Utilities with 15 kV underground networks keep asking us for a 200 A loadbreak connector: the plug that ends a cable on a pad-mounted transformer's bushing, and that a line worker pushes on or pulls off live with a hot stick. I want 50,000 a year at a works cost under $24. It has to pass IEEE 386: 34 kV AC for a minute, 95 kV impulse, no partial discharge at 11 kV, 200 A continuous with the insulation below 90 °C, ten switchings at 200 A, and closing on a 10 kA fault for 0.17 s. It may sit under water for weeks. The outside should be at earth potential, and worn contact parts must be replaceable in the field.

The bushing is a given. Its cone goes from 42 mm across to 33 over 89 mm, with a latch groove 29 across centred 6 mm from the nose, and a 66 mm shoulder gripped over 10 mm. Its contact takes a 12.7 mm probe whose metal reaches 74 mm past the nose; there's free depth to 140. The cable is 70 mm² copper, 17.8 to 23.1 mm over its insulation, with a 2.1 mm² drain wire. The stick's hook needs a D-shaped opening 18 by 10.5 mm. Crews must get it on and off with 222 to 890 N, and the pulling point must hold 2,224 N. They also need to check for voltage without unplugging: at least 1 pF of coupling, under a cover that pulls off at 36 to 218 N. Cabinets are tight, so keep it under 80 mm wide, under 220 mm deep from the rim at the bushing, and under 1.2 kg.

We have rubber and plastics injection presses, lathes, mills, power presses, sheet metal, welding and a toolroom. Suppliers nearby do castings, forgings, extrusions, sintered parts, plating, painting and composite stock.

## Design

## What switching live asks for

In service the connector holds 8.3 kV to earth. The 34 kV and 95 kV tests set the thickness of its insulation, and the 11 kV discharge limit means that no air pocket may carry voltage. The 200 A sets the copper sections. The largest outside load is 2,224 N on the pulling point, and it has to pass from steel into rubber.

## Getting cable, latch and test point into the cabinet

| Choice | Taken | Rejected, and why |
|---|---|---|
| Layout | L, cable hanging down | Straight: a 126 mm bushing leg and a 181 mm cable leg make 307 mm, against 220 |
| Test point | Facing away from the bushing | Sideways: it reaches 73 mm from the cable axis, so 36 + 73 = 109 mm wide, against 80 |
| Earthed skin | Moulded semiconducting rubber | Conductive paint: it scuffs and cracks as the leg stretches. Metal can: it can't follow the rubber, so air gaps open |
| Latch | Rubber ring in the socket | Metal catch: more pieces at the live end, and a release through the earthed skin |
| Rubber | EPDM | Silicone: two to three times the price a kilo, on about 0.7 kg |

The cost aim decides the last row.

## Keeping the voltage in solid rubber

There are three layers. A semiconducting insert grips the lug and takes its voltage, so the air round the crimp carries no field. Insulating rubber surrounds it, and an earthed shield surrounds that.

The insert is 41 mm across in the bushing leg, inside a 57 mm bore, which leaves 8 mm of insulation. In the cable leg it is 30 mm across inside 46 to 48 mm. The thinnest places are 7.5 mm, at the heel and at the test electrode. The field on the cable sleeve is 8.3 / (15 × ln(23/15)) = 1.3 kV/mm. Another 5 mm of rubber all round would add about 42,000 mm² × 5 mm × 1.2 g/cm³ = 0.25 kg and break the mass limit.

The cable's own screen has to end somewhere, and the field crowds there. The earthed rubber covers the cut edge by 9 mm, then flares at 13° from the 16.4 mm bore to 48 mm. A jacket in one piece would trap the 48 mm core behind that 16.4 mm bore. The cable entrance is therefore a separate moulding, with a spigot 12 mm deep in the shield.

At the bushing end the insulation forms a 72 mm cuff that buries the shield's rounded edge, so an opening arc finds no earthed rubber at the mouth. The price is a cuff that isn't screened. Creepage is 65 mm along the socket and 66 mm along the cable.

The injection port would leave a 10 mm spot of bare insulation on the knob. A disc of semiconducting rubber, 20 mm across and 2 mm thick, covers it, and conductive cement earths the disc to the knob.

## A latch that is only rubber

The insert carries a ring 28.2 mm across that stands 2.3 mm proud of the socket wall and drops into the bushing's 29 mm groove. Its lead-in is 32° and its back 44°, so it goes on more easily than it comes off. Nothing but the stretch of the rubber holds it.

Socket, cuff and ring are all moulded 0.8 mm smaller across than the bushing. Line to line, a bushing slightly under size would leave a film of air under voltage and a way in for water. I estimate that the socket presses on the cone at 0.034 MPa, which adds 0.034 × 10,500 mm² × 0.3 = 107 N of friction on and off when greased. Dry rubber can drag three times as hard, which could take the pull-off past 890 N, so the socket is greased before each fitting. The ring has to stretch 2.7 mm over the nose instead of 2.3, or 17% more. A pull-off of 300 to 550 N line to line so becomes 460 to 750 N.

## Drawing and killing the arc

A 12.7 mm copper rod carries the current, with a 50 mm arc follower ahead of it. The follower is acetal, which gives off gas in the arc and cools it. Its last 4 mm taper, so the metals are still 46 mm apart when its full diameter enters the contact. I expect the arc to strike at about 28 mm. A glass-epoxy pin joins follower to rod; a metal pin would carry the rod's voltage forward into the gap.

## A contact that unscrews

The rod has a 3/8-16 UNC stud and seats on a flat in the lug. A wire wrench in its 3.3 mm cross hole turns it through the socket. At 13.5 N m the preload is 13.5 / (0.2 × 0.0095) = 7.1 kN, or 165 MPa on the 7.4 mm neck. Twist brings that to about 230 MPa, so the rod is chromium copper, which yields near 420 MPa.

The rod's shank has the least copper at the wrench hole, 85 mm², or 2.3 A/mm². The fault warms it by about 15 K. The lug's barrel has 123 mm², or 1.6 A/mm².

## Pulling on rubber with 2,224 N

The hook pulls on a 5 mm stainless eye. Its end web is 7.5 mm deep over an 18 mm opening: (2,224 × 18 / 8) / (5 × 7.5² / 6) = 107 MPa, half of yield. The eye is welded to a 38 mm disc inside the heel, which spreads the pull over 1,078 mm² of bonded rubber at 2.1 MPa. Two flat stampings and a weld cost less than a forging with its trimming. A rubber block 32 mm wide, just behind the window, takes the stick's push.

## Checking for voltage

An aluminium spool sits 7.5 mm from the live sleeve, with its outer face bare under a cap. The cap's post presses on it by 0.8 mm and earths it. I estimate 1.0 to 1.1 pF, which leaves almost no margin.

## Thirteen pieces at 50,000 a year

| Piece | Material | Process | What it asks of the shape |
|---|---|---|---|
| Shield | semiconducting EPDM | injected round the eye | full-bore legs, upright port |
| Cable entrance | semiconducting EPDM | injected on two cores | cone and bore draw opposite ways |
| Insert | semiconducting EPDM | injected on two cores | a ring shallow enough to strip |
| Insulation | insulating EPDM | injected between shield and insert | socket and bore draw straight |
| Port cover | semiconducting EPDM | injected | flat, and wide enough to bond all round the port |
| Cap | semiconducting EPDM | injected on a core | thin shell, lip that strips |
| Pulling eye, anchor plate | stainless 304 | stamped, welded, primed | wide webs, round corners |
| Electrode | aluminium 6061-T6 | turned | waist wide enough for a grooving tool |
| Lug | copper ETP | turned, milled, tapped, tinned | flat seat, drilled barrel |
| Probe rod | copper CuCr1Zr | turned, cross drilled, tinned | thread relief and lead-in |
| Core pin | pultruded GRP | sawn, grooved | stock diameter |
| Arc follower | filled acetal | injected over the pin | 3.2 mm wall |

We buy bar, strip, pultruded rod, compounds, cement, primer, silicone grease and tinning. No finished part is bought in.

## From welded eye to crimped cable

1. Weld eye to plate, prime them, and mould the shield round them.
2. Bend the insert in through the bushing leg, cement the cable entrance into the shield, and peg the electrode.
3. Inject the insulation through the port in the knob, cure it, draw the mandrels and trim. Cement the cover over the port.
4. Test for discharge and withstand, then snap on the cap.
5. Mould the follower on its pin and stake the rod to it.
6. In the field, crimp the lug, push the cable up the bore, screw in the probe and tie on the drain wire. Coat the socket with silicone grease before it goes on the bushing.

## Check against the brief

| Target | Verdict |
|---|---|
| Under 80 mm wide, 220 deep, 1.2 kg | Met: 72 mm, 199 mm over the cap's ring, about 1.0 kg |
| Fit on bushing | To be tested; socket, cuff and ring are 0.8 mm smaller across than the bushing's nominal sizes. Check that against the standard's tolerances before tooling, so that the smallest bushing is still squeezed |
| Fit on cable | 9% stretch on the thinnest, 41% on the thickest; push-on effort and lasting grip to be tested |
| Probe reach | Met: metal 74 mm past the nose, follower 124 |
| Hook opening | Met: 18 × 10.5 mm |
| Drain wire | Met: two 4.5 mm holes |
| 2,224 N pull | Steel at 0.5 to 0.6 of yield by sums; the rubber bond to be tested |
| 222 to 890 N on and off | To be tested; pull-off estimated at 460 to 750 N with the socket's squeeze, greased |
| Cover off at 36 to 218 N | To be tested |
| 1 pF coupling | To be tested; on the limit. If it measures short, the electrode's 23 mm plate has to be wider, and its well with it |
| Outside at earth | Missed at the cuff, which lies bare on an elbow that crews handle live. Before production moulds are ordered, it needs an earthed conductive surface, and switching tests must settle how near the mouth that may end, since it brings earth closer to the arc. The model still has the cuff bare |
| Replaceable contact | Met for wear; after a fault closing, elbow and bushing are both renewed |
| 34 kV, 95 kV, 11 kV discharge | To be tested |
| 200 A below 90 °C | To be tested; about 2 W if the path holds 50 µΩ |
| Ten switchings, 10 kA closing | To be tested |
| Weeks under water | To be tested; cable, cap and bushing all seal by stretched rubber |
| $24 works cost | Not costed; EPDM, the stamped eye and the aluminium electrode serve it |
| 50,000 a year | Not shown; cure times and cavities for the six rubber mouldings have to be worked out against our press hours |

design.py (build123d, millimetres) builds the pieces and their assembly, and ends with product, the parts list, where each made piece names the folder of its shop programs. Its other words: bodies: what moves as one, the first standing still; joins: how the copies of a body hold; joints: a tree, each at 0 in the pose drawn; holds_by: the pair that keeps a setting, or hand, or load; stops: copies that meet at the end of a range; order: each copy with the way it comes from, and how far; show: about six seconds of the product at work; stands: false if it is held, hung or bolted down; mounted: what a wall, door or bench holds; set: formed after fitting; comes_out: pulls right out; in_place: wound, tied or threaded where it sits; yearly: how many are made in a year; spec: the ratings, loads, sizes and flows of such a product; tools: tool points with their payload.

FILE: design.py
"""15 kV, 200 A loadbreak elbow with a capped test point."""
from functools import cache
from math import radians, tan

from build123d import *


# The rubber layers have their origin where the probe axis (X) crosses the cable axis (Z).
HEIGHT = 181
WALL = 2.5  # of shield and cap, thin enough to flex off their cores
EDGE = 0.7

CUFF_X, CUFF_L, CUFF_R = -126, 22, 36
RECESS_L, RECESS_R = 10, 32.6  # cuff, socket and locking ring are moulded 0.4 a side under the bushing, to shut out air and water
SOCKET_L, MOUTH_R, FLOOR_R = 89, 20.6, 16.1
LOCK_X, LOCK_R, LOCK_LAND, LOCK_LEAD, LOCK_BACK = -33, 14.1, 2, 4, 2.2  # locking ring: a 32 degree lead-in and a 44 degree back
SHOULDER_X = CUFF_X + RECESS_L
FLOOR_X = SHOULDER_X + SOCKET_L

# Cable face: one plain bore for insulation of 17.8 to 23.1 mm; the 70 mm2 15 kV cable of IEC 60502-2 has 19.9
BORE_R, BELL_R, BELL_L = 8.2, 11.7, 5
STRESS_Z = -155  # the stress cone leaves the bore 9 beyond the cable's screen, which ends 174 from the lug's top

# Shield
BARREL_R, TAPER_X = 31, -12
BARREL_X, BEAD, BACK_X = -110, 1.2, 23.5  # its rounded end in the cuff, and the inside of its heel
HEEL_X, HEEL_R, DOME_X = 28, 24.5, 32
LEG_R, BLEND = 27, 10
LEG_TOP_R, LEG_END_R, CROTCH, PORT_EDGE = 23, 24, 4, 1.5  # the leg's drafted bore, and the radii of edges that face the insert
RIDGE_Z, RIDGE_R, RIDGE_H = -100, 29, 2.5
PANEL_X, PANEL_L, PANEL_H, RELIEF = -68.5, 53, 23, 1
KNOB_X, KNOB_TILT, KNOB_L, KNOB_R, RIM_R, RIM_T = 2, 20, 37.5, 8.5, 11.5, 3
PORT_X, PORT_R = 13.5, 5  # the injection port stands upright in the slanted knob, so that its pin draws straight
PORT_COVER_R, PORT_COVER_T = 10, 2

# Cable entrance
LAP_Z, LAP_R = -88, 25  # its spigot in the shield's leg
CONE_R, CONE_Z, ENTRY_R = 23.5, -163, 15.5
DISC_Z, DISC_R = -120, 7.5
TAB_X, TAB_Z, TAB_R, TAB_HOLE = 23, -138, 5.5, 4.5
TAB_T = 4

# Pulling eye and its rubber
EYE_X, EYE_H, EYE_CHAMFER = 61, 39, 8
WINDOW_X, WINDOW_L, WINDOW_H = 52, 10.5, 18
PAD_X, PAD_H, BLOCK_H = 37.5, 46, 15
PAD_T, BLOCK_T = 14, 32
STEEL_T, COVER, LEDGE = 5, 1.5, 1  # the mould clamps the steel by a bare ledge round the window
ANCHOR_X, ANCHOR_D, ANCHOR_T, ANCHOR_HOLE, ANCHOR_PITCH = 28, 38, 3, 6, 22  # the eye's welded foot, bonded into the heel at 2.1 MPa under the proof load

# Test point
TEST_Z, BOSS_X, BOSS_R = -55, 30, 19
NECK_L, NECK_R, RIB_L, RIB_R, RIB_LAND, WELL_R = 3, 17, 3, 18, 0.5, 14
SPOOL_L, SPOOL_R, WAIST_R, PLATE_T, PLATE_EDGE, FLANGE_T = 15.5, 11.5, 7, 4, 2, 2
PEG_D, PEG_L = 3, 9  # the electrode's hole for the mould's peg
CAP_L, CAP_R, CAP_BEVEL, CAP_END_R = 20.5, 21, 7, 16
RING_X, RING_R, RING_HOLE = 26.5, 16.5, 16
RING_T, CONTACT_R, POST_SQUEEZE = 7, 5.5, 0.8
WEBS, WEB_T, WEB_X = 12, 2.2, 9.2  # under the cap's crown
LIP_L, LIP_SQUEEZE, LIP_LEAD, RAMP = 2.7, 0.5, 2, tan(radians(20))  # rib and lip meet on ramps
COLLAR_X = BOSS_X + NECK_L + RIB_L
SPOOL_X = COLLAR_X + FLANGE_T - SPOOL_L
LIP_R = NECK_R - LIP_SQUEEZE
LIP_MOUTH_R = LIP_R + LIP_LEAD * RAMP

# Inner insert
CUP_X, CUP_R, CUP_END_X, CROWN_X, CROWN_R = -52, 20.5, -22, 16, 14.5
SLEEVE_R, SLEEVE_Z, RIM_LEAD = 15, -90, 2
PROBE_HOLE_R, STUD_HOLE_R, STUD_HOLE_X = 6.6, 5, 10.5

# Compression lug for a 70 mm2 conductor; the insert grips it and takes its voltage
LUG_D, LUG_L, LUG_TOP, LUG_CHAMFER = 17, 82, 10, 1
SEAT_X, SEAT_L, SEAT_FILLET = -6, 22, 3
CONDUCTOR_D, CONDUCTOR_L, FLARE = 11.5, 50, 1

# Probe: IEEE 386 loadbreak, with a 3/8-16 UNC thread and a plain lead-in; fitted in the field, it stands 25 out of the cuff
PROBE_D, ROD_L, ROD_EDGE = 12.7, 95, 0.5
THREAD_D, PITCH, THREAD_END, TURNS = 9.525, 25.4 / 16, 13, 9
STUD_L, STUD_EDGE, ROOT_D, UNDERCUT_L = 15.5, 1.2, 7.4, 2.5
WRENCH_X, WRENCH_D = -72, 3.3
PIN_D, PIN_IN_ROD, PIN_IN_TIP, PIN_HOLE_D, PIN_HOLE_L = 6.35, 15, 46, 6.5, 16
KEY_END, KEY_W, KEY_D, STAKE_D = 6, 4, 5.35, 12.2
TIP_L, NOSE_L, NOSE_D = 50, 4, 10
DRILL_POINT = 0.3  # cone of a 118 degree drill, in diameters

KNOB_AXIS = Axis((KNOB_X, 0, 0), Vector(0, 0, 1).rotate(Axis.Y, KNOB_TILT))
PORT_AXIS = Axis((PORT_X, 0, 0), (0, 0, 1))
TEST_AXIS = Axis((0, 0, TEST_Z), (1, 0, 0))


def outline(*corners):
    """A closed figure through corners: (u, v), or (u, v, fillet)."""
    with BuildSketch() as figure:
        with BuildLine():
            Polyline([corner[:2] for corner in corners], close=True)
        make_face()
        for u, v, radius in (corner for corner in corners if len(corner) == 3):
            fillet(figure.vertices().sort_by_distance((u, v, 0))[0], radius)
    return figure.sketch


def spun(axis, *corners):
    """A round body about axis, from the corners (along, radius) of its half section."""
    with BuildPart() as body:
        with BuildSketch(Plane(axis.position, x_dir=axis.direction, z_dir=(0, -1, 0))):
            add(outline(*corners))
        revolve(axis=axis)
    return body.part


def slab(figure, thickness, edge=EDGE):
    """A flat rubber feature astride the parting plane, with rounded rims."""
    with BuildPart() as body:
        with BuildSketch(Plane.XZ):
            add(figure)
        extrude(amount=thickness / 2, both=True)
        fillet(body.edges().filter_by(Plane.XZ), edge)
    return body.part


def raised(figure, skin):
    """A marking pad on the front of the jacket, whose face lies on skin."""
    with BuildPart() as pad:
        with BuildSketch(Plane.XZ):
            add(figure)
        extrude(amount=CUFF_R)
        add(skin, mode=Mode.INTERSECT)
        fillet(pad.faces().sort_by(Axis.Y)[0].outer_wire().edges(), EDGE)
    return pad.part


def blend(body, other, radius):
    """Joins two bodies with a fillet along the line where they meet."""
    joined = body + other
    return joined.fillet(radius, new_edges(body, other, combined=joined))


def eye_corners(start_x, inset, radius):
    """The chamfered outline of the eye, inset from the outside of its rubber."""
    end_x, top = EYE_X - inset, EYE_H / 2 - inset
    upper = [(end_x, top - EYE_CHAMFER, radius), (end_x - EYE_CHAMFER, top, radius), (start_x, top, radius)]
    return upper + [(x, -z, r) for x, z, r in reversed(upper)]


def window_corners(start_x, outset):
    """The D-shaped opening for the hot stick's hook, from start_x outward."""
    end_x, top, nose, heel = WINDOW_X + outset, WINDOW_H / 2 + outset, 7.5 + outset, STEEL_T / 2
    return [(start_x, -top, heel), (end_x, -top, nose), (end_x, top, nose), (start_x, top, heel)]


def socket_wall(x, outset=0):
    """A corner on the socket's taper."""
    return x, MOUTH_R + (FLOOR_R - MOUTH_R) * (x - SHOULDER_X) / SOCKET_L + outset


@cache
def shield_body():
    """The outside of the shield."""
    barrel = spun(Axis.X, (BARREL_X, 0), (BARREL_X, BARREL_R, BEAD), (TAPER_X, BARREL_R, 40), (HEEL_X, HEEL_R, 4), (DOME_X, 10, 60), (DOME_X, 0))
    leg = spun(Axis.Z, (0, 0), (0, LEG_R), (RIDGE_Z + RIDGE_H + 1.5, LEG_R), (RIDGE_Z + RIDGE_H, RIDGE_R, 1), (RIDGE_Z, RIDGE_R, 1), (RIDGE_Z, 0))
    knob = spun(KNOB_AXIS, (0, 0), (0, KNOB_R), (KNOB_L - RIM_T, KNOB_R, 1.2), (KNOB_L - RIM_T, RIM_R, 1.2), (KNOB_L, RIM_R, 1.2), (KNOB_L, 0))
    collar = spun(TEST_AXIS, (0, 0), (0, BOSS_R), (BOSS_X, BOSS_R, 0.5), (BOSS_X, NECK_R), (BOSS_X + NECK_L, NECK_R), (BOSS_X + NECK_L, RIB_R, 0.3),
                  (BOSS_X + NECK_L + RIB_LAND, RIB_R), (COLLAR_X, RIB_R - (RIB_L - RIB_LAND) * RAMP, 1), (COLLAR_X, 0))
    skin = spun(Axis.X, (BARREL_X, 0), (BARREL_X, BARREL_R + RELIEF), (0, BARREL_R + RELIEF), (0, 0))
    with BuildSketch() as panel, Locations((PANEL_X, 0)):
        RectangleRounded(PANEL_L, PANEL_H, 7)
    with BuildSketch() as cover:
        add(outline(*eye_corners(0, 0, 1)))
        add(outline(*window_corners(ANCHOR_X, LEDGE)), mode=Mode.SUBTRACT)
    with BuildSketch() as pad:
        RectangleRounded(PAD_X, PAD_H, 1, align=(Align.MIN, Align.CENTER))
    with BuildSketch() as block:  # the hot stick pushes on it
        RectangleRounded(WINDOW_X - WINDOW_L - LEDGE, BLOCK_H, 1, align=(Align.MIN, Align.CENTER))
    with BuildPart() as body:
        add(blend(blend(blend(barrel, leg, BLEND), knob, 1), collar, 1.5))
        add([raised(panel.sketch, skin), slab(cover.sketch, STEEL_T + 2 * COVER), slab(pad.sketch, PAD_T), slab(block.sketch, BLOCK_T)])
    return body.part


@cache
def shield_rooms():
    """The hollows of the shield: bushing leg, cable leg, injection port and test point well."""
    inner_r = BARREL_R - WALL
    barrel = spun(Axis.X, (CUFF_X, 0), (CUFF_X, BARREL_R - BEAD), (BARREL_X, BARREL_R - BEAD), (BARREL_X, inner_r, BEAD), (TAPER_X, inner_r, 40),
                  (BACK_X, HEEL_R - WALL, 10), (BACK_X, 0)).rotate(Axis.X, 90)
    leg = spun(Axis.Z, (0, 0), (0, LEG_TOP_R), (LAP_Z, LEG_END_R), (LAP_Z, 0))
    pin = spun(PORT_AXIS, (0, 0), (0, PORT_R), (2 * KNOB_L, PORT_R), (2 * KNOB_L, 0))
    port = pin.split(Plane(KNOB_AXIS.position, z_dir=KNOB_AXIS.direction).offset(KNOB_L), Keep.BOTTOM)
    well = spun(TEST_AXIS, (0, 0), (0, WELL_R), (COLLAR_X, WELL_R), (COLLAR_X, 0))
    return barrel, leg, port, well


@cache
def shield_hollow():
    """The inside of the shield is the earth electrode, so its hollows run into each other on radii."""
    barrel, leg, port, well = shield_rooms()
    return blend(blend(blend(barrel, leg, CROTCH), port, PORT_EDGE), well, PORT_EDGE)


def lap_room():
    """The rebate in the shield's leg, which takes the spigot of the cable entrance."""
    return spun(Axis.Z, (LAP_Z, 0), (LAP_Z, LAP_R), (RIDGE_Z, LAP_R), (RIDGE_Z, 0))


@cache
def entrance_body():
    """The outside of the cable entrance."""
    skin = spun(Axis.Z, (RIDGE_Z, 0), (RIDGE_Z, CONE_R + RELIEF), (CONE_Z, ENTRY_R + RELIEF), (CONE_Z, 0))
    with BuildSketch() as disc, Locations((0, DISC_Z)):
        Circle(DISC_R)
    with BuildSketch() as tabs, Locations((0, TAB_Z)):  # for the drain wire
        Polygon((TAB_X + 9, 0), (0, 24), (-TAB_X - 9, 0), (0, -24))
        fillet(tabs.vertices(), TAB_R)
        with Locations((TAB_X, 0), (-TAB_X, 0)):
            Circle(TAB_HOLE / 2, mode=Mode.SUBTRACT)
    with BuildPart() as body:
        add(spun(Axis.Z, (LAP_Z, 0), (LAP_Z, LAP_R), (RIDGE_Z, LAP_R), (RIDGE_Z, CONE_R, 1), (CONE_Z, ENTRY_R, 40), (-HEIGHT, ENTRY_R, 1.5), (-HEIGHT, 0)))
        add([raised(disc.sketch, skin), slab(tabs.sketch, TAB_T)])
    return body.part


def stress_cone():
    """The earthed rubber flares from the cable to the shield's bore without a step."""
    return spun(Axis.Z, (LAP_Z, 0), (LAP_Z, LEG_END_R), (STRESS_Z, BORE_R), (STRESS_Z, 0))


@cache
def socket_room():
    """Cuff recess, tapered socket, locking ring, and a clear hole for the probe, so that no rubber is pinched on the lug's seat."""
    front_x, back_x = LOCK_X - LOCK_LAND / 2, LOCK_X + LOCK_LAND / 2
    return spun(Axis.X, (CUFF_X, 0), (CUFF_X, RECESS_R), (SHOULDER_X, RECESS_R, 1.5), (SHOULDER_X, MOUTH_R, 2),
                socket_wall(front_x - LOCK_LEAD), (front_x, LOCK_R, 2), (back_x, LOCK_R, 1.5), socket_wall(back_x + LOCK_BACK),
                (FLOOR_X, FLOOR_R, 2), (FLOOR_X, PROBE_HOLE_R, 1), (SEAT_X + 2, PROBE_HOLE_R), (SEAT_X + 2, STUD_HOLE_R),
                (STUD_HOLE_X, STUD_HOLE_R, 1), (STUD_HOLE_X, 0))


@cache
def cable_room():
    """The cable bore, with a bell mouth; its end stops the lug level with the probe."""
    return spun(Axis.Z, (LUG_TOP, 0), (LUG_TOP, BORE_R, 1), (BELL_L - HEIGHT, BORE_R, 4), (-HEIGHT, BELL_R), (-HEIGHT, 0))


@cache
def insert_body():
    """The outside of the insert: live, so rounded everywhere. Both rims lift off their bores, and lie buried in the insulation."""
    cup = spun(Axis.X, (CUP_X + RIM_LEAD, 0), socket_wall(CUP_X + RIM_LEAD, -0.4), (*socket_wall(CUP_X, 0.5), 0.8), (CUP_X, CUP_R, 1.6),
               (CUP_END_X, CUP_R, 20), (CROWN_X, CROWN_R, 13), (CROWN_X, 0))
    sleeve = spun(Axis.Z, (0, 0), (0, SLEEVE_R), (SLEEVE_Z, SLEEVE_R, 4), (SLEEVE_Z, BORE_R + 1, 2), (SLEEVE_Z + RIM_LEAD, BORE_R - 0.4),
                  (SLEEVE_Z + RIM_LEAD, 0))
    return blend(cup, sleeve, 5)


def cuff_body():
    """The cuff buries the shield's end in insulation, so that the opening arc finds no earthed rubber at the mouth."""
    end_x = CUFF_X + CUFF_L
    return spun(Axis.X, (CUFF_X, 0), (CUFF_X, CUFF_R, 2), (end_x, CUFF_R, 2), (end_x, BARREL_R), (BARREL_X, BARREL_R, BEAD), (BARREL_X, 0))


def cap_room():
    """Deep webs carry the push on the ring to the lip, which snaps behind the collar's rib; the post presses on the electrode and earths it."""
    post_x, floor_x, inner_r = SPOOL_X + SPOOL_L - BOSS_X - POST_SQUEEZE, CAP_L - WALL, CAP_R - WALL
    with BuildPart() as room:
        add(spun(Axis.X, (0, 0), (0, LIP_MOUTH_R), (LIP_LEAD, LIP_R), (LIP_L, LIP_R), (LIP_L, inner_r), (CAP_L - CAP_BEVEL - 1, inner_r, 2),
                 (floor_x, CAP_END_R - 1.5, 2), (floor_x, CONTACT_R + 0.5, 1), (post_x, CONTACT_R, 1), (post_x, 0)))
        with BuildSketch(Plane.YZ.offset(WEB_X)), PolarLocations(CAP_R / 2, WEBS):
            Rectangle(CAP_R, WEB_T)
        extrude(amount=CAP_L, mode=Mode.SUBTRACT)
    return room.part


def make_shield():
    with BuildPart() as shield:
        add(shield_body())
        for room in (shield_hollow(), lap_room(), make_pulling_eye(), make_anchor_plate()):
            add(room, mode=Mode.SUBTRACT)
    return shield.part


def make_cable_entrance():
    with BuildPart() as entrance:
        add(entrance_body())
        for room in (stress_cone(), cable_room()):
            add(room, mode=Mode.SUBTRACT)
    return entrance.part


def make_insulation():
    with BuildPart() as insulation:
        add([shield_hollow(), stress_cone(), cuff_body()])
        for room in (insert_body(), socket_room(), cable_room(), Pos(SPOOL_X, 0, TEST_Z) * spool()):
            add(room, mode=Mode.SUBTRACT)
    return insulation.part


def make_port_cover():
    """It earths the trimmed end of the injection port, which would lie bare on the knob."""
    end = KNOB_L + PORT_COVER_T
    return spun(KNOB_AXIS, (KNOB_L, 0), (KNOB_L, PORT_COVER_R), (end, PORT_COVER_R, 1), (end, 0))


def make_insert():
    with BuildPart() as insert:
        add(insert_body())
        add([socket_room(), cable_room()], mode=Mode.SUBTRACT)
    return insert.part


def make_pulling_eye():
    with BuildPart() as eye:
        with BuildSketch(Plane.XZ):
            add(outline(*eye_corners(ANCHOR_X, COVER, STEEL_T / 2)))
            add(outline(*window_corners(WINDOW_X - WINDOW_L, 0)), mode=Mode.SUBTRACT)
        extrude(amount=STEEL_T / 2, both=True)
    return eye.part


def make_anchor_plate():
    """It spreads the eye's pull over the whole heel; the rubber is bonded to it and runs through its holes."""
    with BuildPart() as plate:
        with BuildSketch(Plane.YZ.offset(ANCHOR_X)):
            Circle(ANCHOR_D / 2)
            with GridLocations(ANCHOR_PITCH, 0, 2, 1):
                Circle(ANCHOR_HOLE / 2, mode=Mode.SUBTRACT)
        extrude(amount=-ANCHOR_T)
    return plate.part


def spool():
    """The outside of the electrode: the buried plate faces the insert, and the flange lies bare under the cap."""
    return spun(Axis.X, (0, 0), (0, SPOOL_R, PLATE_EDGE), (PLATE_T, SPOOL_R), (PLATE_T, WAIST_R), (SPOOL_L - FLANGE_T, WAIST_R),
                (SPOOL_L - FLANGE_T, SPOOL_R), (SPOOL_L, SPOOL_R), (SPOOL_L, 0))


def make_electrode():
    with BuildPart() as electrode:
        add(spool())
        add(spun(Axis.X, (SPOOL_L, 0), (SPOOL_L, PEG_D / 2), (SPOOL_L - PEG_L, PEG_D / 2), (SPOOL_L - PEG_L - DRILL_POINT * PEG_D, 0)), mode=Mode.SUBTRACT)
    return electrode.part


def make_cap():
    with BuildSketch() as ring, Locations((RING_X, 0)):
        Circle(RING_R)
        Rectangle(RING_X - CAP_L + CAP_BEVEL, 2 * RING_R, align=(Align.MAX, Align.CENTER))
        Circle(RING_HOLE / 2, mode=Mode.SUBTRACT)
    with BuildPart() as cap:
        add(spun(Axis.X, (0, 0), (0, CAP_R, 1.5), (CAP_L - CAP_BEVEL, CAP_R, 5), (CAP_L, CAP_END_R, 3), (CAP_L, 0)))
        add(slab(ring.sketch, RING_T, 1.5))
        add(cap_room(), mode=Mode.SUBTRACT)
    return cap.part


def make_lug():
    end_z, outer_r, bore_r = LUG_TOP - LUG_L, LUG_D / 2, CONDUCTOR_D / 2
    with BuildPart() as lug:
        add(spun(Axis.Z, (LUG_TOP, 0), (LUG_TOP, outer_r - LUG_CHAMFER), (LUG_TOP - LUG_CHAMFER, outer_r), (end_z + LUG_CHAMFER, outer_r),
                 (end_z, outer_r - LUG_CHAMFER), (end_z, bore_r + FLARE), (end_z + FLARE, bore_r), (end_z + CONDUCTOR_L, bore_r),
                 (end_z + CONDUCTOR_L + DRILL_POINT * CONDUCTOR_D, 0)))
        with BuildSketch(Plane.XZ), Locations((SEAT_X - outer_r, LUG_TOP)):
            RectangleRounded(LUG_D, 2 * SEAT_L, SEAT_FILLET)
        extrude(amount=LUG_D, both=True, mode=Mode.SUBTRACT)
        with Locations(Plane.YZ):
            Hole(THREAD_D / 2)
    return lug.part


def make_probe_rod(staked=True):
    """A ring stake drives the rod's wall into the groove of the core pin."""
    rod_r, thread_r, root_r, hole_r, seat_x = PROBE_D / 2, THREAD_D / 2, ROOT_D / 2, PIN_HOLE_D / 2, PIN_HOLE_L - ROD_L
    far = PIN_IN_ROD - KEY_END - ROD_L
    near = far - KEY_W
    with BuildPart() as rod:
        add(spun(Axis.X, (STUD_L, 0), (STUD_L, root_r, STUD_EDGE), (THREAD_END + 1, root_r), (THREAD_END, thread_r), (UNDERCUT_L, thread_r),
                 (UNDERCUT_L, root_r), (0, root_r), (0, rod_r), (-ROD_L, rod_r, ROD_EDGE), (-ROD_L, hole_r + ROD_EDGE),
                 (ROD_EDGE - ROD_L, hole_r), (seat_x, hole_r), (seat_x + DRILL_POINT * PIN_HOLE_D, 0)))
        if staked:
            add(spun(Axis.X, (near, KEY_D / 2), (near, hole_r), (far, hole_r), (far, KEY_D / 2)))
            add(spun(Axis.X, (near - 0.5, rod_r), (near + 0.5, STAKE_D / 2), (far - 0.5, STAKE_D / 2), (far + 0.5, rod_r)), mode=Mode.SUBTRACT)
        with Locations((WRENCH_X, 0, 0)):
            Hole(WRENCH_D / 2)
    return rod.part


def make_core_pin():
    """Alike at both ends: one groove keys the arc follower, the other takes the rod's stake."""
    with BuildPart() as pin:
        with BuildSketch(Plane.YZ.offset(-PIN_IN_TIP)):
            Circle(PIN_D / 2)
        extrude(amount=PIN_IN_TIP + PIN_IN_ROD)
        with BuildSketch(Plane.YZ.offset(KEY_END - PIN_IN_TIP), Plane.YZ.offset(PIN_IN_ROD - KEY_END - KEY_W)):
            Circle(PIN_D)
            Circle(KEY_D / 2, mode=Mode.SUBTRACT)
        extrude(amount=KEY_W, mode=Mode.SUBTRACT)
    return pin.part


def make_arc_follower():
    with BuildPart() as follower:
        add(spun(Axis.X, (0, 0), (0, PROBE_D / 2), (NOSE_L - TIP_L, PROBE_D / 2), (-TIP_L, NOSE_D / 2, 1), (-TIP_L, 0)))
        add(make_core_pin(), mode=Mode.SUBTRACT)
    return follower.part


if __name__ == "__main__":
    bend = Location((0, 0, HEIGHT))
    rod_end = Location((SEAT_X - ROD_L, 0, HEIGHT))
    assembly = Compound(children=[
        bend * make_shield(),  # Shield-1
        bend * make_cable_entrance(),  # Cable entrance-1
        bend * make_insulation(),  # Insulation-1
        bend * make_port_cover(),  # Port cover-1
        bend * make_insert(),  # Insert-1
        bend * make_pulling_eye(),  # Pulling eye-1
        bend * make_anchor_plate(),  # Anchor plate-1
        Location((SPOOL_X, 0, HEIGHT + TEST_Z)) * make_electrode(),  # Electrode-1
        Location((BOSS_X, 0, HEIGHT + TEST_Z)) * make_cap(),  # Cap-1
        bend * make_lug(),  # Lug-1
        Location((SEAT_X, 0, HEIGHT)) * make_probe_rod(),  # Probe rod-1
        rod_end * make_core_pin(),  # Core pin-1
        rod_end * make_arc_follower(),  # Arc follower-1
    ])

BLACK = "#1b1e26 rubber"
PRIMER = "black paint"  # a rubber-to-metal bonding agent
product = {
    "name": "15 kV 200 A loadbreak elbow",
    "yearly": 50000,
    "pieces": {
        "Shield": {"folder": "shield", "material": "rubber EPDM", "finish": BLACK},  # a semiconducting compound
        "Cable entrance": {"folder": "cable_entrance", "material": "rubber EPDM", "finish": BLACK},  # a semiconducting compound
        "Insulation": {"folder": "insulation", "material": "rubber EPDM", "finish": BLACK},  # an insulating compound
        "Port cover": {"folder": "port_cover", "material": "rubber EPDM", "finish": BLACK},  # a semiconducting compound
        "Insert": {"folder": "insert", "material": "rubber EPDM", "finish": "black rubber"},  # a semiconducting compound
        "Pulling eye": {"folder": "pulling_eye", "material": "stainless steel 304", "finish": PRIMER},
        "Anchor plate": {"folder": "anchor_plate", "material": "stainless steel 304", "finish": PRIMER},
        "Electrode": {"folder": "electrode", "material": "aluminium 6061-T6", "finish": "aluminium"},
        "Cap": {"folder": "cap", "material": "rubber EPDM", "finish": BLACK},  # a semiconducting compound
        "Lug": {"folder": "lug", "material": "copper ETP", "finish": "tin",
                "threads": [{"male": False, "d": THREAD_D, "pitch": PITCH, "from": [SEAT_X, 0, 0], "to": [LUG_D / 2, 0, 0]}]},
        "Probe rod": {"folder": "probe_rod", "material": "copper CuCr1Zr", "finish": "tin", "set": True,  # its stud bears 13.5 N m
                      "threads": [{"male": True, "d": THREAD_D, "pitch": PITCH, "from": [UNDERCUT_L, 0, 0], "to": [THREAD_END, 0, 0]}]},
        "Core pin": {"folder": "core_pin", "material": "pultruded GRP", "finish": "#c9cf9a plastic"},
        "Arc follower": {"folder": "arc_follower", "material": "acetal (POM)", "finish": "white plastic"},  # melamine-filled acetal
    },
    "bodies": {"elbow": ["Shield-1"], "cap": ["Cap-1"], "probe": ["Probe rod-1", "Core pin-1", "Arc follower-1"]},
    "joins": [
        ["Pulling eye-1", "Anchor plate-1", "weld"],  # a TIG fillet along each side
        ["Shield-1", "Pulling eye-1", "overmould"],
        ["Shield-1", "Anchor plate-1", "overmould"],
        ["Cable entrance-1", "Shield-1", "glue"],  # conductive rubber cement, which cures with the insulation
        ["Insulation-1", "Shield-1", "overmould"],  # injected inside the shield and cured to it; only the cuff lies over it
        ["Insulation-1", "Cable entrance-1", "overmould"],
        ["Insulation-1", "Insert-1", "overmould"],
        ["Insulation-1", "Electrode-1", "overmould"],
        ["Port cover-1", "Shield-1", "glue"],  # conductive rubber cement, which cures cold
        ["Port cover-1", "Insulation-1", "glue"],
        ["Arc follower-1", "Core pin-1", "overmould"],
        ["Probe rod-1", "Core pin-1", "stake"],
    ],
    "joints": [
        {"name": "cap", "type": "slide", "on": "elbow", "moves": "cap", "at": [BOSS_X, 0, HEIGHT + TEST_Z], "axis": [1, 0, 0],
         "range": [0, 30], "comes_out": True, "holds_by": ["Cap-1", "Shield-1"]},  # it can also be twisted on its collar
        {"name": "probe", "type": "screw", "on": "elbow", "moves": "probe", "at": [SEAT_X, 0, HEIGHT], "axis": [-1, 0, 0],
         "pitch": PITCH, "range": [0, TURNS * 360], "comes_out": True},
    ],
    "stops": [{"joint": "cap", "at": 0, "between": ["Cap-1", "Shield-1"]}, {"joint": "probe", "at": 0, "between": ["Probe rod-1", "Lug-1"]}],
    "order": [
        {"put": ["Anchor plate-1"]},
        {"put": ["Pulling eye-1"], "from": [1, 0, 0], "travel": 10},
        {"put": ["Shield-1"], "in_place": "poured"},  # injected round the eye
        {"put": ["Insert-1"], "from": [-1, 0, 0], "travel": 130},  # bent to pass through the bushing leg
        {"put": ["Cable entrance-1"], "from": [0, 0, -1], "travel": 20},
        {"put": ["Electrode-1"], "from": [1, 0, 0], "travel": 20},
        {"put": ["Insulation-1"], "in_place": "poured"},  # injected through the knob
        {"put": ["Port cover-1"], "from": [0, 0, 1], "travel": 10},
        {"put": ["Cap-1"], "from": [1, 0, 0], "travel": 15},
        {"put": ["Lug-1"], "from": [0, 0, -1], "travel": HEIGHT + 15},  # in the field, already crimped on its cable
        {"group": "probe", "steps": [{"put": ["Core pin-1"]},
                                     {"put": ["Arc follower-1"], "from": [-1, 0, 0], "travel": TIP_L},  # moulded on the pin
                                     {"put": ["Probe rod-1"], "from": [1, 0, 0], "travel": PIN_IN_ROD + 5}]},
        {"put": ["@probe"], "from": [-1, 0, 0], "travel": 140},  # the last turns screw it into the lug
    ],
    "show": [{"move": {"cap": 30}, "seconds": 1.2}, {"move": {"cap": 0}, "seconds": 1.2},
             {"move": {"probe": TURNS * 360}, "seconds": 1.8}, {"move": {"probe": 0}, "seconds": 1.8}],
    "stands": False,
    "mounted": ["Insulation-1"],  # its socket sits on the bushing
    "spec": {
        "volts": 15000,  # the class: 8.3 kV to earth and 14.4 kV between phases
        "ip": 68,  # submersible once on its bushing and cable
        "amps": 200, "hz": 60, "ka": 10, "bil_kv": 95, "watts_lost": 2, "grams": 1000, "size": [224, 72, 221],
        "mates": [["Insulation-1", "IEEE 386 15 kV 200 A loadbreak socket", [SHOULDER_X, 0, HEIGHT], [-1, 0, 0]],
                  ["Probe rod-1", "IEEE 386 loadbreak probe 12.7"], ["Lug-1", "crimp barrel 70 mm2"]],
        "swap": {"pull": [1, 0, 0], "grip": "Pulling eye-1", "release": "the locking ring stretches", "live": True, "tools": True},
        "loads": [{"on": "Pulling eye-1", "newtons": 2224, "way": [1, 0, 0], "at": [WINDOW_X, 0, HEIGHT]}],  # proof load
    },
}
